We are a university research group studying what people do with extra fingers. We need a wrist-worn servo joint chain: two jointed robot fingers for our own experiments.

1. Five sets a year. Students assemble and repair them with hand tools. Our prototype workshop handles printed plastic, thin sheet metal and simple turning, and has no budget for moulding tools.
2. It fits wrists of 150 to 190 mm girth and goes on with the free hand.
3. Each finger reaches at least 110 mm from its first bend to its tip. Each bend goes at least 80 degrees either way. The fingers can lie side by side, hook, wrap round the arm, or turn to face each other and grip.
4. The pair swings together through at least 160 degrees about the wrist.
5. Each fingertip carries 50 g at full reach, both at once, for up to a minute with the arm still. The structure bears 1.5 N across a straight fingertip.
6. Without load, any joint makes a quarter turn in 0.4 s.
7. Mechanism and controller together weigh 330 g at most.
8. Power comes from our 5 V, 12 A bench supply, whose lead mates with an XT30 plug. Draw is at most 47 W with everything stalled.
9. Commands come by USB from a laptop on the bench. The arm works up to 0.8 m from the bench equipment.
10. A snagged cable must not load the joints, and must let go below 50 N.
11. A blocked joint loses power within 5 s. One switch makes everything limp, and nothing restarts by itself.
12. At least one joint in each finger can be moved by hand and read, for use as a joystick.
13. Each finger takes two-stud toy-brick attachments in at least three places (8 mm pitch, studs 4.8 mm across and 1.7 mm high).
14. Use is indoors and dry.

# The design

**What the loads ask for**

The hard case is a straight finger held level with 50 g at its tip. The size of the joints settles everything behind them, so I start at the tip and work back to the wrist. At five sets a year I buy every motor, gear and bearing, and make what joins them.

**Motors in the joints**

One option is to keep the motors on the forearm and pull the joints by cords. On a pulley of 5 mm radius the first joint's cord would carry about 0.088 N m / 0.005 m = 18 N, past a root joint that turns. Students would also have to re-rig it after every repair. I put a micro servo in each joint instead: 12.2 mm wide, 0.18 N m at stall, and replaceable with a screwdriver. Its gears are plastic. It weighs about 9 g, where the metal-geared kind of the same size, torque and speed weighs 13.4, and over ten servos that saves 44 g.

**Four bends and one turn per finger**

Two neighbouring servos need 35 mm between shafts. The next servo's tab corner sweeps a radius of 12.2 mm past this servo's tab screw, which reaches 20 mm from its own shaft. That leaves 2.8 mm. One stud pitch less would collide.

- Three bends on 35 mm links reach 2 x 35 + 21 = 91 mm. Links one stud longer give 107 mm, still short.
- Four bends reach 3 x 35 + 21 = 126 mm.
- Five would need about 0.123 N m at the first joint, 68 % of stall.

I take four. A fifth servo at the root turns the finger about its own length, or sweeps it sideways once the first joint is bent. That lets the fingers face each other.

**Torque along the finger**

The payload asks 0.05 x 9.81 x 0.1215 = 0.060 N m of the first bending joint, and the finger's own weight about 0.028. That is 0.088 N m, or 49 % of stall. These servos hold about 30 %, 0.054 N m, without a time limit. An empty finger can therefore stay out for good; a loaded one's minute depends on its heating. The root servo sees the same load when the finger is bent square to it.

**One larger servo swings both**

With both fingers stretched away from the base axis, the tips are 0.178 m from it. The payloads take 2 x 0.05 x 9.81 x 0.178 = 0.17 N m and the moving parts about 0.14. Another micro servo is far too weak. A standard-size servo of 1.37 N m holds 0.41 N m for good and carries this without a limit.

Held by its horn alone, the fingers' middle would hang 26 mm to one side of the horn's face. I use a yoke instead. One leg is screwed to the horn, and the other runs on a flanged ball bearing behind the servo. A turned brass sleeve is the axle, with 0.3 mm of end float for the scatter of two bends.

**Plates on the toy grid**

Each link is a one-stud-wide ABS plate, 63.8 x 7.8 x 3.2 mm. Aluminium strip would be stronger but has no studs. Printing the plate solid with its studs up keeps bending along the layers. Pilots and screw holes are drilled in a jig. Two coupling nuts, with an M2 screw in each end, draw each servo's bottom onto its plate, and the next horn is centred on the head of its own centre screw.

With 1.5 N sideways at the tip, the first plate's outer tie hole sees 1.5 x 102.5 / 9.6 mm3 = 16 MPa. Printed ABS bears about 35.

**Sheet metal from the wrist to the fingers**

Cradle, yoke and the two angle brackets are 1.52 mm aluminium 5052, lasered and bent, with their critical holes drilled after bending so that the axes line up. The carrier mount is 2.66 mm. A stalled base can press 1.37 / 0.1395 = 9.8 N onto a straight fingertip. Along the mount's inner row of holes that gives 9.8 x 145 / 12.5 mm3 = 114 MPa, against a yield of 160. In the thinner sheet it would be about 350. Two printed rails hold the root servos by their tabs.

**Holding on to a wrist**

A printed ABS saddle cups the oval of the wrist, which resists rolling, and a foam pad lines it. One 25 mm hook-and-loop strap can be closed with the free hand. Four bosses pass through the strap to the cradle, so the screws do not crush the webbing. The cradle has two rows of four nuts, so the base can sit across the arm or along it. The strap is set toward the servo's tail, which leaves the yoke its 180 degrees.

**Leads and the tether**

Each servo keeps its own flat lead, 400 mm long in the fingers, hung in loose loops for slack. All leads pass through one clamp on the saddle, two abreast and six high. The free stack is 7.2 mm and the channel 6.2 mm, so the clamp squeezes it by 1 mm. Beyond it, twelve couplings without latches lead to 1 m extensions. At about 3 N each they let go at 36 N, and the pull goes into saddle and strap.

**Controller on the bench**

The supply stays on the bench, so a worn controller would only add weight. A board with an Arduino Nano lies in a printed tray screwed to the bench. The board is 1 mm thick, as 1.6 mm would weigh 6 g more. It senses each finger servo's current and opens a cut-out above 0.45 A. The loaded first joint draws about 0.49 x 0.7 = 0.34 A. The base has its own breaker at 0.9 A, or 0.54 N m. A stop switch cuts every drive. Two servos, one in each finger, are bought with a position wire for joystick use.

**Assembly and repair**

1. Pad, saddle, strap and cradle go together first, then the base servo.
2. The carrier is built aside with its yoke and slipped over the horn. The axle then goes in from outside.
3. Fingers are built outward, joint by joint. Tab screws go in before the horn, which would cover the inner one.
4. Leads are clamped once every joint has been moved to both ends to draw its slack. The controller is plugged on last.

A broken plate comes off with four screws, two at its servo and two at the next horn.

**Check against the brief**

1. Five a year without moulding tools: met, though the circuit board must be ordered. Hand tools do for the assembly once the workshop has pressed in the clinch nuts.
2. Wrists of 150 to 190 mm, one-handed: the strap closes over that range. To be tested on people.
3. Reach: met, 126 mm. Bends: met. Later joints have 90 degrees either way; the first has 80 before it needs the root joint turned clear of the base. Gripping is limited to base angles up to 108 degrees, to keep the fingers off a large wrist. Side by side, their screw heads pass 4.6 mm apart, and the bends allow a hook. Wrapping round the arm has yet to be checked in the model at both girths.
4. Swing: met, 180 degrees, with the base across the arm and the fingers turned away from it. Worn along the arm, the forearm stops it near 90 degrees from upright.
5. Payload: met on torque; a minute's heating is to be tested. The 1.5 N load: the plates see 16 MPa of 35, but the tie hole's notch and the screws' steady 40 N must still be added to that sum; the micro servos' plastic gears, and their output bearings, which have no second support, are to be tested.
6. Speed: 0.15 s at a finger joint and 0.27 s at the base by servo rating. To be tested.
7. Mass: I estimate 329 g, about 270 of it worn. The eleven servos alone weigh 148 g. Metal gears in the fingers and a 1.6 mm board would make it 329 + 44 + 6 = 379 g, 49 too many. Even so, 330 g is missed: the Nano isn't in the model yet and adds about 7 g, which makes 336. The board's other soldered parts and the extensions, with 36 x 2.9 = 105 g of copper, come on top. A set is to be weighed. An open question to the group, also in case the plastic gears prove too weak: may the 330 g apply to the worn part alone, since the controller lies on the bench? If not, the set must be lightened.
8. Power: the supply lead ends in an XT30 plug. By the servos' ratings the draw is (10 x 0.7 + 2.3) x 5 = 46.5 W, and the logic can add 0.25 W. That is too close to 47 W to call met, so it is to be tested.
9. USB and 0.8 m: met with 1 m extensions, about 0.9 m of it free beyond the tray.
10. Tether: 36 N expected, to be tested. A loop snagged ahead of the clamp would still load its joint, so the loops need a guard.
11. Blocked joint: about 3 s expected, to be tested. The switch cuts all drives. Staying limp afterwards depends on the Nano's software, also to be tested.
12. Joystick: one joint in each finger has the position wire. How easily its gears turn by hand is to be tested.
13. Attachments: met, two places on each of three plates. Side by side, the straight fingers leave 11.2 mm between their inner plates, which limits the height of attachments there. The studs' grip is to be tested.
14. Indoors and dry: met; nothing is sealed.

The weak spot is the link plate. Without tripping its breaker, the base can press 3.8 N sideways on a straight finger, which puts 3.8 x 102.5 / 9.6 = 41 MPa at the tie hole. For the 45 ms of a full stall it is 9.8 N, or 105 MPa. A plate can break there, and spares don't settle that. Before release the base needs a current limiter, set nearer the 0.52 A that its load draws, or the plates a thicker section. In the 45 ms of a full stall a carrier rail could also see 9.8 x 151 / 27.8 = 53 N at a servo's tab, or 53 x 17.5 / 21.5 mm3 = 43 MPa, so it needs that limiter or more thickness too. Each set comes with two spare plates, a spare rail and, since a knock can strip plastic gears, a spare finger servo.

design.py (build123d, millimetres) builds the pieces and their assembly, and ends with product, the parts list, where each made piece names the folder of its shop programs. Its other words: bodies: what moves as one, the first standing still; joins: how the copies of a body hold; joints: a tree, each at 0 in the pose drawn; cables: drawn only; order: each copy with the way it comes from, and how far; show: about six seconds of the product at work; stands: false if it is held, hung or bolted down; mounted: what a wall, door or bench holds; yearly: how many are made in a year; spec: the ratings, loads, sizes and flows of such a product; drives: what moves each axis; tools: tool points with their payload. Part 1 of 2:

FILE: design.py
"""Wrist-worn joint chain: two fingers of five hobby servos each, on one base servo that is strapped to the wrist."""
import math

from build123d import *


# ---------------------------------------------------------------- pose, in degrees
# Pitch counts from the straight finger, yaw from pitch axes parallel to the base axis, base from the yoke standing straight off the wrist.
POSE = {"base": 125,
        "yaw A": 120, "pitch 1 A": 88, "pitch 2 A": 6, "pitch 3 A": -5, "pitch 4 A": 12,
        "yaw B": 2, "pitch 1 B": -14, "pitch 2 B": 19, "pitch 3 B": -48, "pitch 4 B": 42}
TRAVEL = 180                                    # of every servo
MIDDLE = {"base": 46, "yaw A": 45, "yaw B": -45}  # where a horn sits with its servo centred; pitch horns sit straight
# A joint has its whole travel with the others at 0, and the base with the fingers turned away from the arm, as here.
# Only a first pitch joint then folds its finger onto the base in its last 10 degrees, and needs yaw for these.
AWAY = {"pitch 1 A": -60, "pitch 1 B": 60}
# As a gripper the fingers turn their first plates toward the wrist. The controller forms it only with the base at BASE_CLEAR or less,
# which keeps them off a wrist of 190 girth; the base's last degrees serve to wrap a finger round the arm.
BASE_CLEAR = 108
ARM_LEAN, ARM_SLOPE, ARM_ROLL, ARM_HEIGHT = -26, 30, 35, 130

# ---------------------------------------------------------------- studded plates, on the toy brick grid
PITCH = 8
PLATE_W, PLATE_T = 7.8, 3.2
STUD_D, STUD_H, STUD_BORE = 4.8, 1.7, 3.2
STUDS = 6
EYE_D, EYE_STEP, EYE_TEETH, TOOTH_H = 4.8, 0.8, 12, 0.5
EYE_DISH = 0.6                                  # the front eye is closed to a seat for the horn screw
REAR_STUD_BORE = 1.8                            # leaves a wall to the near tie screw
CLEAR_M2, CLEAR_M3 = 2.2, 3.4                   # screw clearance holes
HORN_FIT = 1.65                                 # the horn screws fill their holes, and carry the torque as dowels do
HORN_PILOT, HORN_PILOT_DEPTH = 4.1, 1.8         # plates and knuckles are centred on the head of the horn's centre screw
HORN_HEAD_BORE, HORN_HEAD_DEPTH = 3.4, 1.3      # the inner horn screw's head lies in its stud
TIE_HEAD_ROOM = 4.3                             # cut from the stud beside the near tie screw
LEAD_IN = 0.3                                   # chamfer of seats and pilots

# ---------------------------------------------------------------- micro servo, MG90S pattern; origin under the shaft
MICRO_L, MICRO_W, MICRO_H = 22.8, 12.2, 22.6
MICRO_MID = 5.1                                 # case centre from the shaft
MICRO_SEAMS = (7.5, 17.5)
TAB_SPAN, TAB_PITCH, TAB_Z, TAB_T = 32.2, 27.8, 18.5, 2
CAP_D, CAP_TOP = 11.8, 28.5
IDLER_D, IDLER_X, IDLER_TOP = 4.8, 6.2, 28.1
SPLINE_D, SPLINE_TEETH, SPLINE_TOP = 4.8, 20, 31.7
LEAD_Z = 2.3                                    # where the lead leaves the case
HORN_D, HORN_T, HUB_D, HUB_Z, HORN_TOP = 20, 2.4, 7, 29.2, 34.2
HORN_BEVEL, HORN_BLEND = 1, 2                   # of its rim, and from its disc into its hub
HORN_HOLE = 1.2                                 # as sold; the horn screws form their own thread in it
TAB_X = (MICRO_MID + TAB_PITCH / 2, MICRO_MID - TAB_PITCH / 2)  # far and near the shaft
LINK = TAB_X[0] + 2 * PITCH                     # from one pitch axis to the next
STUD_X = [LINK - k * PITCH for k in range(STUDS)]
FRONT_EYE, REAR_EYE = STUD_X[0] + PITCH, STUD_X[-1] - PITCH
HORN_SCREW_X, HORN_SCREW_SEAT = (FRONT_EYE, STUD_X[1]), (PLATE_T - EYE_DISH, PLATE_T + STUD_H - HORN_HEAD_DEPTH)
COUPLER_AF, COUPLER_L = 4, 10
# A coupling nut floats on each pair of tie screws, which draw the servo's whole bottom onto its plate with about 40 N each.
COUPLER_Z = (3.5, 5)                            # far and near the shaft; the lead passes under the near one

# ---------------------------------------------------------------- knuckle bracket; origin on the yaw horn
SHEET = 1.52                                    # of knuckles, yoke and cradle; each bend's inner radius is its sheet's thickness
KNUCKLE_W, KNUCKLE_OUT, KNUCKLE_UP = 24, 20, 16  # straight side by side, the fingers' screw heads pass 4.6 apart

# ---------------------------------------------------------------- carrier; origin on the base axis
YAW_SPAN, YAW_DROP, YAW_AHEAD = 46, 56, 2       # the yaw horns: apart, from the base axis, ahead of it
RAIL_STUDS = (-13, 0, 13)
RAIL_T, RAIL_SCREW = 4.8, 5.5
RAIL_NOTCH = 0.3                                # play round the servo's case
MOUNT_W, MOUNT_FOOT, MOUNT_R = 20, 19, 3
MOUNT_T = 2.66
MOUNT_PILOT, SPARE_SINK = 5, 3.6
FOOT_SCREW = (4, -3)
RAIL_BACK = HORN_TOP - TAB_Z - TAB_T - YAW_AHEAD
MOUNT_BACK = RAIL_BACK - RAIL_T
RAIL_Z = [x - YAW_DROP for x in TAB_X]          # inner and outer rail
MOUNT_END = RAIL_Z[1] - PLATE_W / 2 - 0.5
MOUNT_HOLES = [(s * RAIL_SCREW, z) for s in (-1, 1) for z in RAIL_Z]
MOUNT_SPARES = [(s * 3, 11 - YAW_DROP) for s in (-1, 1)]
YOKE_W, YOKE_GAP, YOKE_REACH = 25, 52, 29
YOKE_BORE = 6.5

# ---------------------------------------------------------------- base servo of standard size and its cradle; origin under the shaft
BASE_L, BASE_W, BASE_H, BASE_MID = 40.4, 20, 36.5, 10
BASE_SEAMS = (5, 25.5)
BASE_CAP_D, BASE_CAP_TOP = 13, 39
EAR_SPAN, EAR_Z, EAR_T = 54.4, 27, 2.5
EAR_HOLE_D, EAR_SLOT = 4.2, 2.4
EYELET_D, EYELET_BORE, EYELET_HEAD, EYELET_WALL = 4, 3.2, 6.5, 0.4  # DIN 7340; it locates the ear and takes the screw's clamp
EYELET_NIP = 0.1                                # its flange squeezes the ear so far before its end meets the cradle
EAR_HOLES = [(BASE_MID + x, y) for x in (-24.5, 24.5) for y in (-5, 5)]  # 49 x 10, the standard servo's pattern
BASE_SPLINE_D, BASE_SPLINE_TEETH, BASE_SPLINE_TOP = 5.9, 25, 42
DISC_D, DISC_T, DISC_HUB_D, DISC_Z, DISC_TOP, DISC_SEAT = 20, 3, 9, 39.4, 45.5, 43
DISC_HOLES = [(7, 0), (0, 7), (-7, 0), (0, -7)]
CRADLE_L, CRADLE_FLOOR, CRADLE_TOP, CRADLE_BACK = 58, 14.4, 10, 3
CRADLE_R, WINDOW_R = 2, 1
CRADLE_GAP = 41                                 # between the two ear posts
BACK_START, BACK_END = -9, 27                   # the back stops short at both ends, so that a socket reaches the ear nuts
CLINCH_HOLE = 4.2
BEARING_BORE, BEARING_D, BEARING_W, BEARING_RING = 6, 10, 3, 7.2  # flanged ball bearing MF106
FLANGE_D, FLANGE_T, BEARING_SEAT = 11.2, 0.6, 9.99  # pressed into the yoke up to its flange
BASE_X = DISC_TOP - YOKE_GAP / 2                # the servo's bottom, along the base axis
BEARING_OUT = YOKE_GAP / 2 - BASE_X - CRADLE_BACK + FLANGE_T  # its outer face, from the cradle's back
SPACER_D, SPACER_BORE, SPACER_HEAD_D, SPACER_HEAD_T = BEARING_BORE - 0.02, 3.1, 7, 0.8
SPACER_FLOAT = 0.3                              # takes up the scatter of the yoke's two bends
SPACER_L = BEARING_OUT + SPACER_FLOAT + SPACER_HEAD_T

# ---------------------------------------------------------------- strap and saddle; origin on the cradle's floor, mid strap
STRAP_W, STRAP_T, STRAP_X = 25, 1.5, 6
STRAP_Z = 22                                    # toward the servo's tail, which leaves the yoke its 180 degrees
STRAP_FLAT, STRAP_R = 18, 23                    # drawn on a wrist of 160 girth; it closes from 150 to 190
STRAP_TAIL, TAIL_R = 12, 6
HOOK_T, HOOK_ARC, LAP_ARC = 1, 110, 115         # how far hook tape and first end run under the tail
CUP_R, CUP_ARC = 32, 80                         # the pad cups the wrist, whose oval then keeps the unit from rolling round it
SADDLE_AHEAD, SADDLE_L = 18.5, 56               # toward the hand, and in all along the arm
SADDLE_T, WING_T, WING_R, PAD_T = 4, 3, 3, 2
BRIDGE_W, FORK_W, FORK_R = 20, 26, 12           # the bridge flares into the wings, since a tug on the tether bends it there
SADDLE_PITCH, BOSS_D, BOSS_PLAY = 10, 7, 0.4    # four bosses reach through the strap to the cradle
SADDLE_HOLES = [(x * SADDLE_PITCH / 2, y * SADDLE_PITCH / 2) for x in (-1, 1) for y in (-1, 1)]
SINK_D, SINK_DEPTH = 6.4, 2.6                   # keeps the screw heads off the skin
DRIVER_D, DRIVER_Z = 19, 5.9                    # the bridge's flares leave this room for the driver
ANCHOR_Y, ANCHOR_H = -39.5, 8                   # the post on the saddle's tail, in which a lead clamp grips all leads
CHANNEL_W, CHANNEL_H = 7.4, 6.2                 # they lie in it two abreast and six high, and stand 1 proud until the clamp seats

# ---------------------------------------------------------------- controller, on the table behind the forearm
CONTROLLER_AT, CONTROLLER_TURN = (192, 20), 90
BOARD_L, BOARD_W, BOARD_T, BOARD_R = 72, 74, 1, 3
BOARD_HOLES = [(x, y) for x in (-32, 32) for y in (-33, 33)]
BOARD_HOLE_D = 2.7
PIN_PITCH, PIN_D, PIN_HOLE = 2.54, 0.64, 1      # servo plugs, JR pattern
HEADER_PITCH, HEADER_Y = 4.4, 2
HEADER_X = [(k - 5.5) * HEADER_PITCH for k in range(12)]  # eleven servos, then the potentiometer taps
PLUG_W, PLUG_L, PLUG_H, PLUG_KEY, PLUG_Z = 2.6, 7.9, 14, 0.7, 2.5
SWITCH_AT, SWITCH_PINS, SWITCH_HOLE = (-16, -27), 7, 2
INLET_AT, INLET_PINS, INLET_HOLE = (30, -22), 6, 2.15  # the supply lead is soldered in here
SUPPLY_D, SUPPLY_PLUG_X = 2.4, 80               # 16 AWG
CLAMP_X, CLAMP_Z, CLAMP_W, CLAMP_L, CLAMP_T = 46, 20, 7, 22, 4  # strain relief of the supply lead
CLAMP_SCREWS, CLAMP_GROOVE = 15, 2              # the grooves are 0.4 shallower than the wires
ARCH_W, ARCH_H = 10, 15                         # the block under that clamp is open in a pointed arch, which prints without supports
TRAY_WALL, TRAY_FLOOR, TRAY_PLAY, POST_H, POST_D = 1.2, 1.2, 0.4, 6.2, 6
TRAY_H = POST_H + BOARD_T
POST_PILOT, PILOT_DEPTH = 1.8, 7.2              # for the thread-forming screws of board, clamps and bar
TRAY_PROPS = [(-12, 8), (12, 8), (-16, -22), (15, -22)]  # beside the plugs, the switch and the fuse
WINDOW_L, TRAY_WINDOWS = 56, ((-34, -25), (-19, 5), (11, 34))  # in the floor, between the props
LUG_PITCH, LUG_W, LUG_T, LUG_HOLE = 86, 10, 3, 4.5  # for two screws into the bench
WIRE_D = 1.2                                    # each of a flat lead's three cores
BAR_Y, BAR_W, BAR_L, BAR_GROOVE = 49, 6, 64, 1  # strain relief of the extension leads; the grooves are 0.2 shallower than the cores
BAR_SCREWS, BAR_PITCH, BAR_LAND = (-29, 0, 29), 3.8, 6
BAR_SLOTS = [s * (BAR_LAND / 2 + (k + 0.5) * BAR_PITCH) for s in (-1, 1) for k in range(6)[::s]]


# ================================================================ made pieces
def make_link_plate():
    """Lies under its servo, studs down; carries the next horn on its first stud."""
    # Solid, where the moulded toy plate is hollow underneath: the print needs the whole section
    with BuildPart() as plate:
        with BuildSketch():
            with Locations(((FRONT_EYE + REAR_EYE) / 2, 0)):
                SlotCenterToCenter(FRONT_EYE - REAR_EYE, PLATE_W)
        extrude(amount=-PLATE_T)
        with BuildSketch(Plane.XY.offset(-PLATE_T)):
            with Locations(*[(x, 0) for x in STUD_X]):
                Circle(STUD_D / 2)
            with Locations((TAB_X[1], 0)):
                Circle(TIE_HEAD_ROOM / 2, mode=Mode.SUBTRACT)
        extrude(amount=-STUD_H)
        # rear eye with its crown of teeth; the tie screw takes the place of three gaps
        with BuildSketch():
            with Locations((REAR_EYE - 1, 0)):
                Rectangle(PLATE_W - 0.6, PLATE_W + 2)
        extrude(amount=-EYE_STEP, mode=Mode.SUBTRACT)
        for k in range(2, EYE_TEETH - 1):
            turn = math.radians(360 * k / EYE_TEETH)
            with BuildSketch(Plane((REAR_EYE, 0, -EYE_STEP), x_dir=(-math.sin(turn), math.cos(turn), 0), z_dir=(math.cos(turn), math.sin(turn), 0))):
                Polygon((-TOOTH_H, 0), (0, -TOOTH_H), (TOOTH_H, 0), align=None)
            extrude(amount=PLATE_W / 2 + 0.9, mode=Mode.SUBTRACT)
        # the front eye's teeth stand round its seat, and bear on the horn
        for k in range(-EYE_TEETH // 3, EYE_TEETH // 3 + 1):
            turn = math.radians(360 * k / EYE_TEETH)
            with BuildSketch(Plane((FRONT_EYE, 0, 0), x_dir=(-math.sin(turn), math.cos(turn), 0), z_dir=(math.cos(turn), math.sin(turn), 0)).offset(EYE_D / 2)):
                Polygon((-TOOTH_H, 0), (0, -TOOTH_H), (TOOTH_H, 0), align=None)
            extrude(amount=PLATE_W / 3, mode=Mode.SUBTRACT)
        # open studs, eye, and the holes of the tie and horn screws
        with BuildSketch():
            for x, d in ((REAR_EYE, EYE_D), (STUD_X[0], STUD_BORE), (STUD_X[3], STUD_BORE), (STUD_X[4], STUD_BORE), (STUD_X[5], REAR_STUD_BORE),
                         *[(x, CLEAR_M2) for x in TAB_X], *[(x, HORN_FIT) for x in HORN_SCREW_X]):
                with Locations((x, 0)):
                    Circle(d / 2)
        extrude(amount=-PLATE_T - STUD_H, mode=Mode.SUBTRACT)
        for x, d, seat in zip(HORN_SCREW_X, (EYE_D, HORN_HEAD_BORE), HORN_SCREW_SEAT):
            with BuildSketch(Plane.XY.offset(-seat)):
                with Locations((x, 0)):
                    Circle(d / 2)
            extrude(amount=-PLATE_T, mode=Mode.SUBTRACT)
        with Locations((LINK, 0)):
            CounterSinkHole(HORN_PILOT / 2, HORN_PILOT / 2 + LEAD_IN, HORN_PILOT_DEPTH, 90)
    return plate.part


def make_carrier_rail():
    """Lies on the tabs of both yaw servos, studs up; notched on +y round their cases."""
    with BuildPart() as rail:
        with BuildSketch():
            SlotCenterToCenter(YAW_SPAN + 4, PLATE_W)
            with Locations(*[(s * (YAW_SPAN / 2 + 2), (TAB_PITCH - MICRO_L) / 2 - RAIL_NOTCH) for s in (-1, 1)]):
                Rectangle(MICRO_W + 4 + 2 * RAIL_NOTCH, PLATE_W, align=(Align.CENTER, Align.MIN), mode=Mode.SUBTRACT)
        extrude(amount=RAIL_T)
        with BuildSketch(Plane.XY.offset(RAIL_T)):
            with Locations(*[(x, 0) for x in RAIL_STUDS]):
                Circle(STUD_D / 2)
        extrude(amount=STUD_H)
        chamfer(rail.edges().group_by(Axis.Z)[-1], LEAD_IN)
        with Locations(*[(x, 0, RAIL_T) for x in RAIL_STUDS]):
            Hole(STUD_BORE / 2)
        with Locations(*[(s * x, 0, RAIL_T) for s in (-1, 1) for x in (RAIL_SCREW, YAW_SPAN / 2)]):
            Hole(CLEAR_M2 / 2)
    return rail.part


def bent_section(*outside, t=SHEET):
    """The edge view of a sheet whose outer face runs through these points, with right-angled left turns."""
    with BuildSketch() as section:
        with BuildLine():
            FilletPolyline(*outside, radius=2 * t)
            offset(amount=t, side=Side.LEFT)
        make_face()
    return section.sketch


FLIP = Rot(180, 0, 0)
KNUCKLE_LEGS = [Plane.XY.location, Plane.YZ.offset(KNUCKLE_OUT).shift_origin((KNUCKLE_OUT, 0, KNUCKLE_UP)).location]  # the faces that lie on the horns


def make_knuckle_bracket():
    """Angle with two round ends: one leg on the yaw horn, the other under the first pitch horn."""
    r, outer = KNUCKLE_W / 2, KNUCKLE_OUT + SHEET
    with BuildPart() as bracket:
        with BuildSketch(Plane.XZ):
            add(bent_section((0, 0), (outer, 0), (outer, KNUCKLE_UP)))
        extrude(amount=r, both=True)
        for leg in KNUCKLE_LEGS:
            with BuildSketch(leg):
                Circle(r)
            extrude(amount=SHEET)
            with Locations(leg * FLIP):
                CounterSinkHole(HORN_PILOT / 2, HORN_PILOT / 2 + LEAD_IN, SHEET, 90)
                with PolarLocations(PITCH, 4):
                    Hole(HORN_FIT / 2, SHEET)
    return bracket.part


def make_carrier_mount():
    """Angle from the yoke's web to both rails; their middle studs locate in it."""
    r, top = MOUNT_W / 2, -YOKE_REACH
    with BuildPart() as mount:
        with BuildSketch(Plane.YZ):
            add(bent_section((MOUNT_BACK, MOUNT_END), (MOUNT_BACK, top), (MOUNT_BACK - MOUNT_FOOT, top), t=MOUNT_T))
        extrude(amount=r, both=True)
        fillet(mount.edges().filter_by(Axis.Y).group_by(Axis.Z)[0] + mount.edges().filter_by(Axis.Z).group_by(Axis.Y)[0], MOUNT_R)
        with BuildSketch(Plane.XZ.offset(-MOUNT_BACK)):
            with Locations(*MOUNT_HOLES):
                Circle(CLEAR_M2 / 2)
        extrude(amount=MOUNT_T, mode=Mode.SUBTRACT)
        with Locations(*[Plane((0, MOUNT_BACK, z), z_dir=(0, 1, 0)) for z in RAIL_Z]):
            CounterSinkHole(MOUNT_PILOT / 2, MOUNT_PILOT / 2 + LEAD_IN, MOUNT_T, 90)
        with Locations(*[Plane((x, MOUNT_BACK - MOUNT_T, z), z_dir=(0, -1, 0)) for x, z in MOUNT_SPARES]):
            CounterSinkHole(CLEAR_M2 / 2, SPARE_SINK / 2, MOUNT_T, 90)
        with BuildSketch(Plane.XY.offset(top)):
            with Locations(*[(s * FOOT_SCREW[0], FOOT_SCREW[1]) for s in (-1, 1)]):
                Circle(CLEAR_M3 / 2)
        extrude(amount=-MOUNT_T, mode=Mode.SUBTRACT)
    return mount.part


def make_yoke():
    """U with round ends: the -x leg is screwed to the base horn, the +x leg holds the pivot bearing."""
    r, outer = YOKE_W / 2, YOKE_GAP / 2 + SHEET
    with BuildPart() as yoke:
        with BuildSketch(Plane.XZ):
            add(bent_section((-outer, 0), (-outer, -YOKE_REACH), (outer, -YOKE_REACH), (outer, 0)))
        extrude(amount=r, both=True)
        with BuildSketch(Plane.YZ.offset(-outer), Plane.YZ.offset(YOKE_GAP / 2)):
            Circle(r)
        extrude(amount=SHEET)
        with BuildSketch(Plane.YZ.offset(-outer)):
            Circle(YOKE_BORE / 2)
            with Locations(*DISC_HOLES):
                Circle(CLEAR_M3 / 2)
        extrude(amount=SHEET, mode=Mode.SUBTRACT)
        with Locations(Plane.YZ.offset(outer)):
            CounterSinkHole(BEARING_SEAT / 2, BEARING_SEAT / 2 + LEAD_IN, 2 * SHEET, 90)
        with BuildSketch(Plane.XY.offset(-YOKE_REACH)):
            with Locations(*[(s * FOOT_SCREW[0], FOOT_SCREW[1]) for s in (-1, 1)]):
                Circle(CLEAR_M3 / 2)
        extrude(amount=SHEET, mode=Mode.SUBTRACT)
    return yoke.part


BEND_RELIEF = 2 * SHEET + 0.8
CRADLE_WINDOW = EAR_Z - BEND_RELIEF             # the floor's edge between the ear posts
CRADLE_NOTCH = BEND_RELIEF - CRADLE_BACK - SHEET  # and beyond the back's ends
# Two rows of clinch nuts in the floor: any square of four takes the saddle, along the arm or across it
CRADLE_NUTS = [(STRAP_Z + (0.5 - k) * SADDLE_PITCH, BASE_X - STRAP_X + s * SADDLE_PITCH / 2) for k in range(4) for s in (-1, 1)]
CRADLE_SPARE = (17, 0)


def make_cradle():
    """Channel round the base servo: a floor on the saddle, a back with the pivot, and two posts for the servo's ears."""
    back = -CRADLE_BACK - SHEET
    with BuildPart() as cradle:
        with BuildSketch(Plane.YZ.offset(BASE_MID)):
            add(bent_section((CRADLE_TOP, EAR_Z), (-CRADLE_FLOOR, EAR_Z), (-CRADLE_FLOOR, back), (CRADLE_TOP, back)))
        extrude(amount=CRADLE_L / 2, both=True)
        fillet(cradle.edges().filter_by(Axis.Z).group_by(Axis.Y)[-1], CRADLE_R)
        with BuildSketch(Plane.XZ):
            with Locations((BASE_MID, CRADLE_WINDOW)):
                RectangleRounded(CRADLE_GAP, EAR_Z, WINDOW_R, align=(Align.CENTER, Align.MIN))
            with Locations((BACK_START - CRADLE_GAP, CRADLE_NOTCH), (BACK_END, CRADLE_NOTCH)):
                RectangleRounded(CRADLE_GAP, EAR_Z, WINDOW_R, align=(Align.MIN, Align.MAX))
        extrude(amount=CRADLE_FLOOR, both=True, mode=Mode.SUBTRACT)
        with BuildSketch(Plane.XY.offset(EAR_Z)):
            with Locations(*EAR_HOLES):
                Circle(EYELET_BORE / 2)
        extrude(amount=-SHEET, mode=Mode.SUBTRACT)
        with BuildSketch(Plane.XY.offset(back)):
            Circle(CLINCH_HOLE / 2)
            with Locations(CRADLE_SPARE):
                Circle(CLEAR_M3 / 2)
        extrude(amount=SHEET, mode=Mode.SUBTRACT)
        with BuildSketch(Plane.XZ.offset(CRADLE_FLOOR)):
            with Locations(*CRADLE_NUTS):
                Circle(CLINCH_HOLE / 2)
        extrude(amount=-SHEET, mode=Mode.SUBTRACT)
    return cradle.part


def make_pivot_spacer():
    """The pivot's axle: it passes through the bearing and stops on the cradle; its head shuts the bearing in."""
    with BuildPart() as spacer:
        Cylinder(SPACER_HEAD_D / 2, SPACER_HEAD_T, align=(Align.CENTER, Align.CENTER, Align.MIN))
        Cylinder(SPACER_D / 2, SPACER_L, align=(Align.CENTER, Align.CENTER, Align.MIN))
        chamfer(spacer.edges().group_by(Axis.Z)[-1], LEAD_IN)
        Hole(SPACER_BORE / 2)
    return spacer.part


# The strap's frame: x runs round the wrist toward the thumb, y across the strap, z into the wrist.
LOWER_R = STRAP_R + (HOOK_T + STRAP_T) / 2      # the tail comes round outside the first end
LAP_R = LOWER_R - STRAP_T - HOOK_T


def band(centre, r, t, start, arc):
    """The edge view of a curved stretch of webbing or shell, r to its outer face."""
    with BuildSketch() as section:
        with BuildLine():
            outer, inner = CenterArc(centre, r, start, arc), CenterArc(centre, r - t, start, arc)
            Line(outer @ 0, inner @ 0)
            Line(outer @ 1, inner @ 1)
        make_face()
    return section.sketch


def make_strap():
    """Loop webbing, once round the wrist; the tail laps over the hook tape on the palm side."""
    half = STRAP_FLAT / 2
    with BuildPart() as strap:
        with BuildSketch(Plane.XZ):
            for z, length in ((0, STRAP_FLAT), (2 * STRAP_R - STRAP_T, STRAP_FLAT), (2 * LOWER_R - STRAP_T, STRAP_TAIL)):
                with Locations((-half, z)):
                    Rectangle(length, STRAP_T, align=Align.MIN)
            add(band((half, STRAP_R), STRAP_R, STRAP_T, -90, 180))
            add(band((-half, LOWER_R), LOWER_R, STRAP_T, 90, 180))
            add(band((-half, LOWER_R), LAP_R, STRAP_T, 90, LAP_ARC))
        extrude(amount=STRAP_W / 2, both=True)
        fillet([e for e in strap.edges().filter_by(Axis.Z) if abs(e.center().X - STRAP_TAIL + half) < 0.01], TAIL_R)
        with BuildSketch():
            with Locations(*SADDLE_HOLES):
                Circle((BOSS_D + BOSS_PLAY) / 2)
        extrude(amount=STRAP_T, mode=Mode.SUBTRACT)
    return strap.part


def make_hook_tape():
    """Sewn on the strap's first end; the tail clings to it."""
    half = STRAP_FLAT / 2
    with BuildPart() as tape:
        with BuildSketch(Plane.XZ):
            with Locations((-half, 2 * STRAP_R)):
                Rectangle(STRAP_TAIL, HOOK_T, align=Align.MIN)
            add(band((-half, LOWER_R), LAP_R + HOOK_T, HOOK_T, 90, HOOK_ARC))
        extrude(amount=STRAP_W / 2, both=True)
    return tape.part


PAD_R = CUP_R + PAD_T                           # the saddle's face
PAD_MID = CUP_R + PAD_T / 2


def wing_corners(part):
    ends = part.edges().filter_by(GeomType.LINE).group_by(Axis.Y)
    return (ends[0] + ends[-1]).sort_by(Axis.Z)[-4:]


def make_saddle():
    """A curved shell whose bridge lies inside the strap; the strap leaves through a fork in each wing. The post on its tail anchors the leads."""
    with BuildPart() as saddle:
        with BuildSketch(Plane.XZ.offset(-SADDLE_AHEAD)):
            add(band((0, SADDLE_T + PAD_R), PAD_R + WING_T, WING_T, -90 - CUP_ARC / 2, CUP_ARC))
            Rectangle(BRIDGE_W, WING_T, align=(Align.CENTER, Align.MIN))
        extrude(amount=SADDLE_L)
        fillet(wing_corners(saddle), WING_R)
        with BuildSketch():
            with GridLocations(BRIDGE_W + CUP_R, 0, 2, 1):
                RectangleRounded(CUP_R, FORK_W, FORK_R)
        extrude(amount=CUP_R, mode=Mode.SUBTRACT)
        with BuildSketch():
            with Locations(*SADDLE_HOLES):
                Circle(BOSS_D / 2)
        extrude(amount=-STRAP_T)
        chamfer(saddle.edges().group_by(Axis.Z)[0], LEAD_IN)
        with Locations(*[(x, y, SADDLE_T) for x, y in SADDLE_HOLES]):
            CounterBoreHole(CLEAR_M3 / 2, SINK_D / 2, SINK_DEPTH)
        with BuildSketch(Plane.XY.offset(DRIVER_Z)):
            with Locations(*SADDLE_HOLES):
                Circle(DRIVER_D / 2)
        extrude(amount=WING_T, mode=Mode.SUBTRACT)
        # the post, with its channel across the arm; both mouths are rounded for the leads
        with BuildSketch(Plane.XY.offset(WING_T)):
            with Locations((0, ANCHOR_Y)):
                RectangleRounded(CLAMP_W, CLAMP_L, 1)
        extrude(amount=CHANNEL_H - ANCHOR_H - WING_T)
        with BuildSketch(Plane.XY.offset(-ANCHOR_H)):
            with Locations((0, ANCHOR_Y)):
                with GridLocations(0, (CLAMP_L + CHANNEL_W) / 2, 1, 2):
                    RectangleRounded(CLAMP_W, (CLAMP_L - CHANNEL_W) / 2, 1)
        extrude(amount=ANCHOR_H)
        with Locations(Pos(0, ANCHOR_Y, -ANCHOR_H) * Rot(180, 0, 0)):
            with GridLocations(0, CLAMP_SCREWS, 1, 2):
                Hole(POST_PILOT / 2, PILOT_DEPTH)
    return saddle.part


def make_wrist_pad():
    """Lines the saddle; the strap screws are reached through it."""
    bridge = math.degrees(BRIDGE_W / PAD_MID)
    with BuildPart() as pad:
        for arc, start, length in ((CUP_ARC, SADDLE_AHEAD, SADDLE_AHEAD - FORK_W / 2), (bridge, FORK_W / 2, FORK_W), (CUP_ARC, -FORK_W / 2, SADDLE_L - SADDLE_AHEAD - FORK_W / 2)):
            with BuildSketch(Plane.XZ.offset(-start)):
                add(band((0, PAD_R), PAD_R, PAD_T, -90 - arc / 2, arc))
            extrude(amount=length)
        fillet(wing_corners(pad), WING_R)
        with Locations(*[Pos(0, y, PAD_R) * Rot(0, -math.degrees(x / PAD_MID), 0) * Pos(0, 0, -PAD_MID) for x, y in SADDLE_HOLES]):
            Hole(SINK_D / 2, PAD_T)
    return pad.part


def make_controller_board():
    with BuildPart() as board:
        with BuildSketch():
            RectangleRounded(BOARD_L, BOARD_W, BOARD_R)
            with Locations(*BOARD_HOLES):
                Circle(BOARD_HOLE_D / 2, mode=Mode.SUBTRACT)
            with Locations(*[(x, HEADER_Y + k * PIN_PITCH) for x in HEADER_X for k in (-1, 0, 1)]):
                Circle(PIN_HOLE / 2, mode=Mode.SUBTRACT)
            with Locations(*[(SWITCH_AT[0] + s * SWITCH_PINS / 2, SWITCH_AT[1]) for s in (-1, 1)]):
                Circle(SWITCH_HOLE / 2, mode=Mode.SUBTRACT)
            with Locations(*[(INLET_AT[0], INLET_AT[1] + s * INLET_PINS / 2) for s in (-1, 1)]):
                Circle(INLET_HOLE / 2, mode=Mode.SUBTRACT)
        extrude(amount=BOARD_T)
    return board.part


def make_controller_tray():
    """Keeps the solder side off the table; its rim is level with the board, so that all sockets are free."""
    inside = (BOARD_L + 2 * TRAY_PLAY, BOARD_W + 2 * TRAY_PLAY, BOARD_R + TRAY_PLAY)
    with BuildPart() as tray:
        with BuildSketch():
            RectangleRounded(inside[0] + 2 * TRAY_WALL, inside[1] + 2 * TRAY_WALL, inside[2] + TRAY_WALL)
        extrude(amount=TRAY_H)
        chamfer(tray.edges().group_by(Axis.Z)[0], 0.4)
        with BuildSketch(Plane.XY.offset(TRAY_FLOOR)):
            RectangleRounded(*inside)
        extrude(amount=TRAY_H, mode=Mode.SUBTRACT)
        chamfer(tray.edges().group_by(Axis.Z)[-1], LEAD_IN)
        with BuildSketch(Plane.XY.offset(TRAY_FLOOR)):
            with Locations(*BOARD_HOLES):
                Circle(POST_D / 2)
            with Locations(*TRAY_PROPS):
                Circle(1.5)
        extrude(amount=POST_H - TRAY_FLOOR)
        with BuildSketch():
            with Locations(*BOARD_HOLES):
                Circle(POST_PILOT / 2)
            for low, high in TRAY_WINDOWS:
                with Locations((0, (low + high) / 2)):
                    RectangleRounded(WINDOW_L, high - low, BOARD_R)
        extrude(amount=POST_H, mode=Mode.SUBTRACT)
        with BuildSketch():
            SlotCenterToCenter(LUG_PITCH, LUG_W)
            Rectangle(*inside[:2], mode=Mode.SUBTRACT)
            with GridLocations(LUG_PITCH, 0, 2, 1):
                Circle(LUG_HOLE / 2, mode=Mode.SUBTRACT)
        extrude(amount=LUG_T)
        # two ribs carry the block under the lead clamp, three the rail under the lead bar
        with BuildSketch():
            with Locations(*[(inside[0] / 2 + TRAY_WALL / 2, INLET_AT[1] + s * CLAMP_SCREWS / 2) for s in (-1, 1)]):
                Rectangle(CLAMP_X - inside[0] / 2, POST_D / 2, align=(Align.MIN, Align.CENTER))
            with Locations(*[(x, inside[1] / 2 + TRAY_WALL / 2) for x in BAR_SCREWS]):
                Rectangle(POST_D / 2, BAR_Y - inside[1] / 2, align=(Align.CENTER, Align.MIN))
            with Locations((0, BAR_Y)):
                RectangleRounded(BAR_L, BAR_W, 1)
        extrude(amount=TRAY_H)
        with Locations(*[(x, BAR_Y, TRAY_H) for x in BAR_SCREWS]):
            Hole(POST_PILOT / 2, PILOT_DEPTH)
        with Locations(*[(s * BAR_LAND / 2 + s * 3 * BAR_PITCH, BAR_Y, TRAY_H) for s in (-1, 1)]):
            Box(6 * BAR_PITCH, BAR_W, 2 * BAR_GROOVE, mode=Mode.SUBTRACT)
        with BuildSketch():
            with Locations((CLAMP_X, INLET_AT[1])):
                RectangleRounded(CLAMP_W, CLAMP_L, 1)
        extrude(amount=CLAMP_Z)
        with BuildSketch(Plane.YZ.offset(CLAMP_X)):
            with Locations((INLET_AT[1], 0)):
                half = ARCH_W / 2
                Polygon((-half, 0), (half, 0), (half, ARCH_H - half), (0, ARCH_H), (-half, ARCH_H - half), align=None)
        extrude(amount=CLAMP_W / 2, both=True, mode=Mode.SUBTRACT)
        with Locations((CLAMP_X, INLET_AT[1], CLAMP_Z)):
            with GridLocations(0, INLET_PINS, 1, 2):
                Box(CLAMP_W, SUPPLY_D + 0.2, 2 * CLAMP_GROOVE, mode=Mode.SUBTRACT)
            with GridLocations(0, CLAMP_SCREWS, 1, 2):
                Hole(POST_PILOT / 2, PILOT_DEPTH)
    return tray.part


def make_lead_clamp():
    """One seats on the saddle's post and squeezes the servos' leads into its channel; the other holds the supply wires in the tray's block."""
    with BuildPart() as clamp:
        with BuildSketch():
            RectangleRounded(CLAMP_W, CLAMP_L, 1)
            with GridLocations(0, CLAMP_SCREWS, 1, 2):
                Circle(BOARD_HOLE_D / 2, mode=Mode.SUBTRACT)
        extrude(amount=CLAMP_T)
    return clamp.part


def make_lead_bar():
    """Seats on the tray's rail and squeezes the twelve extension leads, so that no tug reaches their plugs."""
    with BuildPart() as bar:
        with BuildSketch():
            RectangleRounded(BAR_L, BAR_W, 1)
            with Locations(*[(x, 0) for x in BAR_SCREWS]):
                Circle(BOARD_HOLE_D / 2, mode=Mode.SUBTRACT)
        extrude(amount=CLAMP_T)
    return bar.part


# ================================================================ bought pieces
UP = (Align.CENTER, Align.CENTER, Align.MIN)
DOWN = (Align.CENTER, Align.CENTER, Align.MAX)


def spline_section(d, teeth):
    """A servo's serrated shaft; the horn's socket has the same outline."""
    radii = [d / 2, d / 2 - 0.25] * teeth
    with BuildSketch() as section:
        Polygon(*[(r * math.cos(math.pi * k / teeth), r * math.sin(math.pi * k / teeth)) for k, r in enumerate(radii)], align=None)
    return section.sketch


def case_screws(length, width, d, depth):
    """What the four wells in a servo's bottom take away, round the cross-recessed heads of its case screws."""
    with BuildPart() as wells:
        with GridLocations(length, width, 2, 2):
            Cylinder(d / 2, depth, align=UP)
            with Locations((0, 0, depth)):
                Cylinder(0.4 * d, 0.8 * depth, align=DOWN, mode=Mode.SUBTRACT)
            for turn in (45, 135):
                Box(0.5 * d, 0.12 * d, 0.7 * depth, rotation=(0, 0, turn), align=UP)
    return wells.part


def make_micro_servo_case():
    with BuildPart() as case:
        with BuildSketch():
            with Locations((MICRO_MID, 0)):
                RectangleRounded(MICRO_L, MICRO_W, 1)
        extrude(amount=MICRO_H)
        fillet(case.edges().filter_by(Plane.XY), 0.5)
        # seams between bottom cover, middle case and gear cover
        with BuildSketch(*[Plane.XY.offset(z) for z in MICRO_SEAMS]):
            with Locations((MICRO_MID, 0)):
                Rectangle(MICRO_L + 1, MICRO_W + 1)
                RectangleRounded(MICRO_L - 0.4, MICRO_W - 0.4, 0.8, mode=Mode.SUBTRACT)
        extrude(amount=0.2, both=True, mode=Mode.SUBTRACT)
        # slotted tabs
        with BuildSketch(Plane.XY.offset(TAB_Z)):
            with Locations((MICRO_MID, 0)):
                RectangleRounded(TAB_SPAN, MICRO_W - 0.4, 0.8)
                with GridLocations(TAB_PITCH, 0, 2, 1):
                    Circle(CLEAR_M2 / 2, mode=Mode.SUBTRACT)
                with GridLocations(TAB_SPAN, 0, 2, 1):
                    Rectangle(TAB_SPAN - TAB_PITCH, 1, mode=Mode.SUBTRACT)
        extrude(amount=TAB_T)
        # caps over the output gear and the idler pin
        with Locations((0, 0, MICRO_H - 1)):
            Cylinder(CAP_D / 2, CAP_TOP - MICRO_H + 1, align=UP)
        fillet(case.edges().group_by(Axis.Z)[-1], 0.4)
        with BuildSketch(Plane.XY.offset(MICRO_H)):
            with Locations((IDLER_X / 2, 0)):
                SlotCenterToCenter(IDLER_X, IDLER_D)
        extrude(amount=IDLER_TOP - MICRO_H)
        with Locations((0, 0, CAP_TOP)):
            Cylinder(SPLINE_D / 2 + 0.03, CAP_TOP - MICRO_H, align=DOWN, mode=Mode.SUBTRACT)
        # the four case screws, and the lead's notch
        with Locations((MICRO_MID, 0)):
            add(case_screws(MICRO_L - 3.6, MICRO_W - 3.6, 2.4, 0.6), mode=Mode.SUBTRACT)
        with Locations((MICRO_MID - MICRO_L / 2, 0, LEAD_Z)):
            Box(1, 7, 3.8, mode=Mode.SUBTRACT)
    return case.part


def servo_output(d, teeth, foot, hub, top, screw):
    with BuildPart() as output:
        with Locations((0, 0, foot)):
            Cylinder(d / 2, hub - foot, align=UP)
        with BuildSketch(Plane.XY.offset(hub)):
            add(spline_section(d, teeth))
        extrude(amount=top - hub)
        with Locations((0, 0, top)):
            Cylinder(screw / 2, 6, align=DOWN, mode=Mode.SUBTRACT)
    return output.part


def make_micro_servo_output():
    return servo_output(SPLINE_D, SPLINE_TEETH, MICRO_H, HUB_Z, SPLINE_TOP, 2)


def make_base_servo_output():
    return servo_output(BASE_SPLINE_D, BASE_SPLINE_TEETH, EAR_Z, DISC_Z, BASE_SPLINE_TOP, 3)


def make_horn():
    """Round nylon horn, in its servo's frame."""
    with BuildPart() as horn:
        with Locations((0, 0, HORN_TOP)):
            Cylinder(HORN_D / 2, HORN_T, align=DOWN)
            chamfer(horn.edges().group_by(Axis.Z)[0], HORN_BEVEL)
            Cylinder(HUB_D / 2, HORN_TOP - HUB_Z, align=DOWN)
            fillet(horn.edges().filter_by(GeomType.CIRCLE).group_by(Axis.Z)[1].sort_by(SortBy.RADIUS)[0], HORN_BLEND)
            Hole(CLEAR_M2 / 2)
            with PolarLocations(PITCH, 2):
                Hole(HORN_HOLE / 2)
            with PolarLocations(6.5, 2, start_angle=90):
                Hole(HORN_HOLE / 2)
        with BuildSketch(Plane.XY.offset(HUB_Z)):
            add(spline_section(SPLINE_D, SPLINE_TEETH))
        extrude(amount=SPLINE_TOP - HUB_Z, mode=Mode.SUBTRACT)
    return horn.part


def make_base_horn():
    with BuildPart() as horn:
        with Locations((0, 0, DISC_TOP)):
            Cylinder(DISC_D / 2, DISC_T, align=DOWN)
            Cylinder(DISC_HUB_D / 2, DISC_TOP - DISC_Z, align=DOWN)
            CounterBoreHole(1.6, 3, DISC_TOP - DISC_SEAT)
            with Locations(*DISC_HOLES):
                Hole(1.5)
        with BuildSketch(Plane.XY.offset(DISC_Z)):
            add(spline_section(BASE_SPLINE_D, BASE_SPLINE_TEETH))
        extrude(amount=BASE_SPLINE_TOP - DISC_Z, mode=Mode.SUBTRACT)
    return horn.part


def make_base_servo_case():
    with BuildPart() as case:
        with BuildSketch():
            with Locations((BASE_MID, 0)):
                RectangleRounded(BASE_L, BASE_W, 1.5)
        extrude(amount=BASE_H)
        fillet(case.edges().filter_by(Plane.XY), 0.8)
        with BuildSketch(*[Plane.XY.offset(z) for z in BASE_SEAMS]):
            with Locations((BASE_MID, 0)):
                Rectangle(BASE_L + 1, BASE_W + 1)
                RectangleRounded(BASE_L - 0.4, BASE_W - 0.4, 1.3, mode=Mode.SUBTRACT)
        extrude(amount=0.2, both=True, mode=Mode.SUBTRACT)
        with BuildSketch(Plane.XY.offset(EAR_Z)):
            with Locations((BASE_MID, 0)):
                RectangleRounded(EAR_SPAN, BASE_W - 1.4, 1.5)
            with Locations(*EAR_HOLES):
                Circle(EAR_HOLE_D / 2, mode=Mode.SUBTRACT)
            with Locations(*[(x + math.copysign(2, x), y) for x, y in EAR_HOLES]):
                Rectangle(4, EAR_SLOT, mode=Mode.SUBTRACT)
        extrude(amount=EAR_T)
        with BuildSketch(Plane.XY.offset(BASE_H)):
            with Locations((8, 0)):
                SlotCenterToCenter(16, BASE_W - 3)
        extrude(amount=1.2)
        with Locations((0, 0, BASE_CAP_TOP)):
            Cylinder(BASE_CAP_D / 2, BASE_CAP_TOP - BASE_H, align=DOWN)
            Cylinder(BASE_SPLINE_D / 2 + 0.03, BASE_CAP_TOP - EAR_Z, align=DOWN, mode=Mode.SUBTRACT)
        with Locations((BASE_MID, 0)):
            add(case_screws(BASE_L - 5.6, BASE_W - 5.6, 3.6, 1), mode=Mode.SUBTRACT)
        with Locations((BASE_MID - BASE_L / 2, 0, LEAD_Z)):  # the lead's grommet
            Box(2, 6, 3)
    return case.part


SCREWS = {"Ear screw": (3, 10), "Foot screw": (3, 10), "Disc screw": (3, 5), "Pivot screw": (3, 8), "Rail screw": (2, 10), "Centre screw": (2, 6),
          "Tab screw": (2, 10), "Plate screw": (2, 12), "Mount screw": (2, 12)}
TAPPING_SCREWS = {"Knuckle screw": (1.6, 6), "Horn screw": (1.6, 8), "Board screw": (2.2, 6.5), "Clamp screw": (2.2, 9.5)}
PAN_HEADS = {1.6: (3, 1.3), 2: (4, 1.6), 2.2: (4.2, 1.8), 3: (5.6, 2.4)}  # across, high


def pan_screw(d, length, pointed=False):
    across, high = PAN_HEADS[d]
    with BuildPart() as screw:
        Cylinder(across / 2, high, align=UP)
        fillet(screw.edges().group_by(Axis.Z)[-1], 0.55 * high)
        Cylinder(d / 2, length - d * pointed, align=DOWN)
        if pointed:
            with Locations((0, 0, -length)):
                Cone(d / 5, d / 2, d, align=UP)
        with Locations((0, 0, high)):
            for turn in (0, 90):
                Box(0.55 * across, 0.14 * across, 0.6 * high, rotation=(0, 0, turn), align=DOWN, mode=Mode.SUBTRACT)
    return screw.part


def make_strap_screw():
    with BuildPart() as screw:
        Cylinder(2.85, 1.65, align=UP)
        fillet(screw.edges().group_by(Axis.Z)[-1], 1.4)
        Cylinder(1.5, 6, align=DOWN)
        with BuildSketch(Plane.XY.offset(1.65)):
            RegularPolygon(1, 6, major_radius=False)
        extrude(amount=-1.1, mode=Mode.SUBTRACT)
    return screw.part


def hex_nut(d, flats, high):
    with BuildPart() as nut:
        with BuildSketch():
            RegularPolygon(flats / 2, 6, major_radius=False)
            Circle(d / 2, mode=Mode.SUBTRACT)
        extrude(amount=high)
    return nut.part


def lock_nut(d, flats, thread, high):
    """ISO 10511: a hexagon, and a collar with the nylon ring."""
    with BuildPart() as nut:
        add(hex_nut(d, flats, thread))
        Cylinder(0.47 * flats, high, align=UP)
        Hole(d / 2)
    return nut.part


def make_square_nut():
    """The servo's wall keeps it from turning."""
    with BuildPart() as nut:
        Box(4, 4, 1.2, align=UP)
        Hole(1)
    return nut.part


def sleeve(bore, *steps):
    """A bored stack of (diameter, from, to)."""
    with BuildPart() as ring:
        for d, low, high in steps:
            with Locations((0, 0, low)):
                Cylinder(d / 2, high - low, align=UP)
        Hole(bore / 2)
    return ring.part


def plug_outline(play):
    """Two bevelled corners key a servo plug."""
    with BuildSketch() as outline:
        Rectangle(PLUG_W + play, PLUG_L + play)
        chamfer(outline.vertices().group_by(Axis.X)[-1], PLUG_KEY)
    return outline.sketch


def make_servo_header():
    with BuildPart() as header:
        Box(PLUG_W + 1.4, PLUG_L + 1.4, PLUG_Z + 6, align=UP)
        with BuildSketch(Plane.XY.offset(PLUG_Z)):
            add(plug_outline(0.2))
        extrude(amount=6, mode=Mode.SUBTRACT)
        with Locations(*[(0, k * PIN_PITCH, -3) for k in (-1, 0, 1)]):
            Cylinder(PIN_D / 2, 11, align=UP)
    return header.part


def make_servo_plug():
    with BuildPart() as plug:
        extrude(plug_outline(0), amount=PLUG_H)
        with GridLocations(0, PIN_PITCH, 1, 3):
            Cylinder(PIN_D / 2 - 0.01, 7, align=UP, mode=Mode.SUBTRACT)
    return plug.part


def make_extension_coupling():
    with BuildPart() as coupling:
        Box(PLUG_L + 1.4, PLUG_W + 1.4, PLUG_H, align=UP)
        fillet(coupling.edges(), 0.6)
        Box(PLUG_L, PLUG_W, 2 * PLUG_H)
    return coupling.part


def make_stop_switch():
    with BuildPart() as switch:
        Box(19, 12.7, 11, align=UP)
        with Locations((0, 0, 11)):
            Box(21, 15, 2, align=UP)
        with BuildSketch(Plane.XZ):
            Polygon((-8, 13), (8, 13), (8, 16), (0, 14.2), (-8, 13.8), align=None)
        extrude(amount=5, both=True)
        with GridLocations(SWITCH_PINS, 0, 2, 1):
            Cylinder(0.85, 4, align=DOWN)
    return switch.part


def make_supply_plug():
    """XT30, keyed by its one rounded side; it lies flat, its mouth toward +x."""
    with BuildPart() as plug:
        with BuildSketch(Plane.YZ) as face:
            Rectangle(10.2, 5.2, align=(Align.CENTER, Align.MIN))
            fillet(face.vertices().group_by(Axis.X)[0], 2)
        extrude(amount=12)
        with BuildSketch(Plane.YZ.offset(12)):
            with Locations((-2.5, 2.6), (2.5, 2.6)):
                Circle(1.6)
        extrude(amount=-6, mode=Mode.SUBTRACT)
    return plug.part


# ================================================================ where each copy sits, and the order of assembly
# On the base axis: x toward the elbow, y off the wrist, z along the base servo toward the thumb.
WRIST = Pos(0, 0, ARM_HEIGHT) * Rot(ARM_LEAN, ARM_SLOPE, 0) * Rot(ARM_ROLL, 0, 0)
CARRIER = WRIST * Rot(90 - POSE["base"], 0, 0)
BASE_SERVO = WRIST * Plane((BASE_X, 0, 0), x_dir=(0, 0, 1), z_dir=(-1, 0, 0)).location
BASE_HORN = BASE_SERVO * Rot(0, 0, POSE["base"] - 90)
STRAP = WRIST * Plane((STRAP_X, -CRADLE_FLOOR, STRAP_Z), x_dir=(0, 0, 1), z_dir=(0, -1, 0)).location
TRAY = Pos(*CONTROLLER_AT) * Rot(0, 0, CONTROLLER_TURN)
BOARD_TOP = TRAY * Pos(0, 0, POST_H + BOARD_T)

places, bodies, joins, joints, drives, order = {}, {"base": []}, [], [], [], []
servos = {}  # the body and the frame of each joint's servo case

def copy(piece, body, place):
    places.setdefault(piece, []).append(place)
    name = f"{piece}-{len(places[piece])}"
    bodies.setdefault(body, []).append(name)
    return name


def way(place, x=0, y=0, z=0):
    return [round(v, 4) for v in (place * Pos(x, y, z)).position - place.position]


def point(place, x=0, y=0, z=0):
    return [round(v, 3) for v in (place * Pos(x, y, z)).position]


def put(names, place, travel=20, side=(0, 0, 1)):
    return {"put": names, "from": way(place, *side), "travel": travel}


def fit(piece, body, spots, travel=20, side=(0, 0, 1)):
    """One step that puts a copy on each of these spots, along its own axis."""
    return put([copy(piece, body, spot) for spot in spots], spots[0], travel, side)


def axis(name, on, moves, place, case, output, drive):
    first, clear = MIDDLE.get(name, 0) - TRAVEL / 2 - POSE[name], AWAY if name == "base" else {}
    joints.append({"name": name, "type": "hinge", "on": on, "moves": moves, "at": point(place), "axis": way(place, z=1), "range": [first, first + TRAVEL],
                   "after": {other: clear.get(other, 0) - POSE[other] for other in POSE if other != name}})
    drives.append({"joint": name, "by": [case, output], "brake": False, **drive})


# Hobby servos are sold by their stall torque alone; "rated" is the 30 % of it that they hold for good.
# The payload at full reach asks 0.31 N m of the base, under its rating. Of a finger servo it asks up to 50 % of stall,
# so it is carried for a minute at most; the controller times that by each servo's own current.
MICRO_DRIVE = {"rated": 0.054, "peak": 0.18, "speed": 600}  # 1.8 kgf cm at stall, 0.1 s for 60 degrees without load
BASE_STALL, BASE_AMPS = 1.37, 2.3               # 14 kgf cm at 4.8 V, 0.18 s for 60 degrees without load
BASE_TRIP = 0.9                                 # amperes at which its breaker opens: the stall torque would break a finger's plates
BASE_DRIVE = {"rated": round(0.3 * BASE_STALL, 2), "peak": round(BASE_STALL * BASE_TRIP / BASE_AMPS, 2), "speed": 330}
JOYSTICK = ("pitch 1 A", "pitch 3 B")           # these servos are bought with a fourth wire on their potentiometer's wiper


def micro_servo(name, on, moves, case_body, case_at, horn_body, horn_at):
    """A micro servo with its horn: the names of the servo's two copies, and the two steps that fit the horn."""
    kind = "Feedback servo" if name in JOYSTICK else "Micro servo"
    case, output = copy(f"{kind} case", case_body, case_at), copy(f"{kind} output", horn_body, horn_at)
    axis(name, on, moves, horn_at * Pos(0, 0, HORN_TOP), case, output, MICRO_DRIVE)
    servos[name] = (case_body, case_at)
    return [case, output], [fit("Horn", horn_body, [horn_at]), fit("Centre screw", horn_body, [horn_at * Pos(0, 0, HORN_TOP)])]


# Screws in metal threads without a lock nut are set with a thread locker that is safe on ABS; the horn screws, and the centre screws in the plastic outputs, lock in the threads that they form.
# Base: the saddle is screwed to the cradle from the wrist's side, and holds the strap on its bosses.
saddle_at = STRAP * Pos(0, 0, STRAP_T)
floor_nuts = [BASE_SERVO * Plane((x, SHEET - CRADLE_FLOOR, z), z_dir=(0, 1, 0)).location for x, z in CRADLE_NUTS]
order += [{"put": [copy("Saddle", "base", saddle_at)]},
          fit("Wrist pad", "base", [saddle_at * Pos(0, 0, SADDLE_T)]),
          {"put": [copy("Strap", "base", STRAP)], "in_place": "wound"},
          fit("Hook tape", "base", [STRAP], 40, (0, 1, 0)),  # sewn on beforehand, while the strap lies flat
          {"group": "cradle", "steps": [{"put": [copy("Cradle", "base", BASE_SERVO)]},
                                        fit("Clinch nut", "base", [BASE_SERVO * Pos(0, 0, -CRADLE_BACK)], 45),
                                        fit("Clinch nut", "base", floor_nuts, 30)]},
          put(["@cradle"], WRIST, 30, (0, 1, 0)),
          fit("Strap screw", "base", [saddle_at * Pos(x, y, SADDLE_T - SINK_DEPTH) for x, y in SADDLE_HOLES], 15)]
joins += [["Wrist pad-1", "Saddle-1", "glue"], ["Hook tape-1", "Strap-1", "sew"], *[[nut, "Cradle-1", "press"] for nut in bodies["base"] if nut.startswith("Clinch")]]
base_servo = [copy("Base servo case", "base", BASE_SERVO), copy("Base servo output", "carrier", BASE_HORN)]
axis("base", "base", "carrier", BASE_SERVO * Pos(0, 0, BASE_X), *base_servo, BASE_DRIVE)
order += [put(base_servo, BASE_SERVO, 30, (0, 1, 0)),
          fit("Ear eyelet", "base", [BASE_SERVO * Pos(x, y, EAR_Z + EAR_T) for x, y in EAR_HOLES]),
          fit("Ear screw", "base", [BASE_SERVO * Pos(x, y, EAR_Z + EAR_T + EYELET_WALL) for x, y in EAR_HOLES]),
          *[{"put": [copy("Lock nut M3", "base", BASE_SERVO * Pos(x, y, EAR_Z - SHEET) * FLIP)],
             "path": [way(BASE_SERVO, z=-8), way(BASE_SERVO, x=math.copysign(20, x))]} for x, y in EAR_HOLES],
          fit("Base horn", "carrier", [BASE_HORN]),
          fit("Disc screw", "carrier", [BASE_HORN * Pos(0, 0, DISC_SEAT)])]

# Carrier: two rails hold the yaw servos by their tabs; the mount ties them to the yoke.
yaw_horn, yaw_servo, yaw_horn_steps = {}, {}, []
for finger, s in (("A", -1), ("B", 1)):
    yaw_horn[finger] = CARRIER * Plane((s * YAW_SPAN / 2, -YAW_AHEAD, -YAW_DROP), x_dir=(s, 0, 0), z_dir=(0, -1, 0)).location
    case_at = yaw_horn[finger] * Rot(0, 0, 90 * s) * Pos(0, 0, -HORN_TOP)
    horn_at = yaw_horn[finger] * Rot(0, 0, POSE[f"yaw {finger}"]) * Pos(0, 0, -HORN_TOP)
    yaw_servo[finger], steps = micro_servo(f"yaw {finger}", "carrier", f"knuckle {finger}", "carrier", case_at, f"knuckle {finger}", horn_at)
    yaw_horn_steps += steps
rails = [CARRIER * Plane((0, RAIL_BACK, z), x_dir=(s, 0, 0), z_dir=(0, -1, 0)).location for z, s in zip(RAIL_Z, (-1, 1))]
tab_holes = [[rail * Pos(s * YAW_SPAN / 2, 0) for s in (-1, 1)] for rail in rails]
mount_holes = [rail * Pos(s * RAIL_SCREW, 0) for rail in rails for s in (-1, 1)]
foot_holes = [CARRIER * Pos(s * FOOT_SCREW[0], FOOT_SCREW[1], -YOKE_REACH) for s in (-1, 1)]
pivot = BASE_SERVO * FLIP * Pos(0, 0, CRADLE_BACK + SHEET)
bearing = [copy("Bearing inner ring", "base", pivot * Pos(0, 0, BEARING_OUT)), copy("Bearing outer ring", "carrier", pivot * Pos(0, 0, BEARING_OUT))]
order.append({"group": "yoke", "steps": [{"put": [copy("Yoke", "carrier", CARRIER)]}, put(bearing, pivot)]})
order.append({"group": "carrier", "steps": [
    {"put": [copy("Carrier mount", "carrier", CARRIER)]},
    fit("Carrier rail", "carrier", rails, 20, (0, 0, -1)),
    fit("Mount screw", "carrier", [hole * Pos(0, 0, RAIL_T + MOUNT_T) for hole in mount_holes]),
    fit("Lock nut M2", "carrier", [hole * FLIP for hole in mount_holes]),
    *[put(yaw_servo[finger], rails[0], 30, (0, 0, -1)) for finger in "AB"],
    fit("Rail screw", "carrier", [hole * Pos(0, 0, RAIL_T) for hole in tab_holes[0] + tab_holes[1]]),
    fit("Coupling nut", "carrier", [hole * FLIP * Pos(0, 0, TAB_T) for hole in tab_holes[0]]),
    fit("Square nut", "carrier", [hole * FLIP * Pos(0, 0, TAB_T) for hole in tab_holes[1]]),
    *yaw_horn_steps,
    put(["@yoke"], CARRIER),
    fit("Foot screw", "carrier", [hole * Pos(0, 0, SHEET) for hole in foot_holes], 45),
    fit("Lock nut M3", "carrier", [hole * FLIP * Pos(0, 0, MOUNT_T) for hole in foot_holes], 45)]})

# The yoke slides over the horn; its other leg runs on the ball bearing, whose axle goes in before its screw.
order += [put(["@carrier"], CARRIER, 50, (0, 0, -1)),
          fit("Disc screw", "carrier", [BASE_HORN * Pos(x, y, DISC_TOP + SHEET) for x, y in DISC_HOLES]),
          fit("Pivot spacer", "base", [pivot * Pos(0, 0, SPACER_L) * FLIP], 20, (0, 0, -1)),
          fit("Pivot screw", "base", [pivot * Pos(0, 0, SPACER_L)])]
joins.append(["Bearing outer ring-1", "Yoke-1", "press"])

# Fingers: each servo but the last stands on a plate, drawn onto it through two coupling nuts; every horn is screwed to the link before it.
links = {}
for finger in "AB":
    before = f"knuckle {finger}"
    knuckle = links[before] = yaw_horn[finger] * Rot(0, 0, POSE[f"yaw {finger}"])
    order += [fit("Knuckle bracket", before, [knuckle], 40),
              fit("Knuckle screw", before, [knuckle * Pos(s * PITCH, 0, SHEET) for s in (-1, 1)])]
    horn_at = knuckle * Plane((KNUCKLE_OUT - HORN_TOP, 0, KNUCKLE_UP), x_dir=(0, 0, 1), z_dir=(1, 0, 0)).location
    root_screws = fit("Knuckle screw", before, [horn_at * Pos(s * PITCH, 0, HORN_TOP + SHEET) for s in (-1, 1)])
    steps = []
    for n in range(1, 5):
        name, link = f"pitch {n} {finger}", f"link {n} {finger}"
        at = links[link] = horn_at * Rot(0, 0, POSE[name])
        servo, horn_steps = micro_servo(name, before, link, link, at, before, horn_at)
        tie_steps = [] if n == 4 else [
            fit("Tab screw", link, [at * Pos(x, 0, TAB_Z + TAB_T) for x in TAB_X]),
            fit("Coupling nut", link, [at * Pos(x, 0, z) * Rot(0, 0, 90) for x, z in zip(TAB_X, COUPLER_Z)], 25, (0, 0, -1))]
        order.append({"group": name, "steps": [{"put": servo}, *tie_steps, *horn_steps]})
        if n == 1:
            steps.append({"put": ["@" + name]})
        else:
            steps += [put(["@" + name], at, 40, (0, 0, -1)),
                      fit("Horn screw", before, [horn_at * Pos(x - LINK, 0, HORN_TOP + seat) for x, seat in zip(HORN_SCREW_X, HORN_SCREW_SEAT)])]
        if n < 4:
            steps += [fit("Link plate", link, [at], 20, (0, 0, -1)),
                      fit("Plate screw", link, [at * Pos(x, 0, -depth) * FLIP for x, depth in zip(TAB_X, (PLATE_T + STUD_H, PLATE_T))])]
        before, horn_at = link, at * Pos(LINK, 0, HORN_TOP) * FLIP
    order += [{"group": f"finger {finger}", "steps": steps}, {"put": [f"@finger {finger}"], "path": [way(knuckle, x=-2), way(knuckle, z=110)]}, root_screws]

# The leads are laid in the saddle's channel, each with its slack, and clamped there.
anchor_at = saddle_at * Pos(0, ANCHOR_Y, -ANCHOR_H) * FLIP
order += [fit("Lead clamp", "base", [anchor_at]),
          fit("Clamp screw", "base", [anchor_at * Pos(0, s * CLAMP_SCREWS / 2, CLAMP_T) for s in (-1, 1)])]

# Controller: a carrier board for an Arduino Nano, in an open tray.
headers = [BOARD_TOP * Pos(x, HEADER_Y) for x in HEADER_X]
bar_at = TRAY * Pos(0, BAR_Y, TRAY_H)
clamp_at, supply_plug_at = TRAY * Pos(CLAMP_X, INLET_AT[1], CLAMP_Z), TRAY * Pos(SUPPLY_PLUG_X, INLET_AT[1])
order += [{"group": "board", "steps": [{"put": [copy("Controller board", "base", TRAY * Pos(0, 0, POST_H))]},
                                       fit("Servo header", "base", headers),
                                       fit("Stop switch", "base", [BOARD_TOP * Pos(*SWITCH_AT)])]},
          {"group": "controller", "steps": [{"put": [copy("Controller tray", "base", TRAY)]},
                                            put(["@board"], TRAY),
                                            fit("Board screw", "base", [BOARD_TOP * Pos(x, y) for x, y in BOARD_HOLES]),
                                            fit("Lead clamp", "base", [clamp_at]),
                                            fit("Clamp screw", "base", [clamp_at * Pos(0, s * CLAMP_SCREWS / 2, CLAMP_T) for s in (-1, 1)])]},
          put(["@controller"], TRAY, 40, (0, -1, 0)),
          fit("Servo plug", "base", [header * Pos(0, 0, PLUG_Z) for header in headers]),
          fit("Lead bar", "base", [bar_at]),
          fit("Clamp screw", "base", [bar_at * Pos(x, 0, CLAMP_T) for x in BAR_SCREWS]),
          fit("Supply plug", "base", [supply_plug_at])]
joins.append(["Stop switch-1", "Controller board-1", "solder"])
for k in range(1, len(headers) + 1):
    joins += [[f"Servo header-{k}", "Controller board-1", "solder"], [f"Servo plug-{k}", f"Servo header-{k}", "press"]]
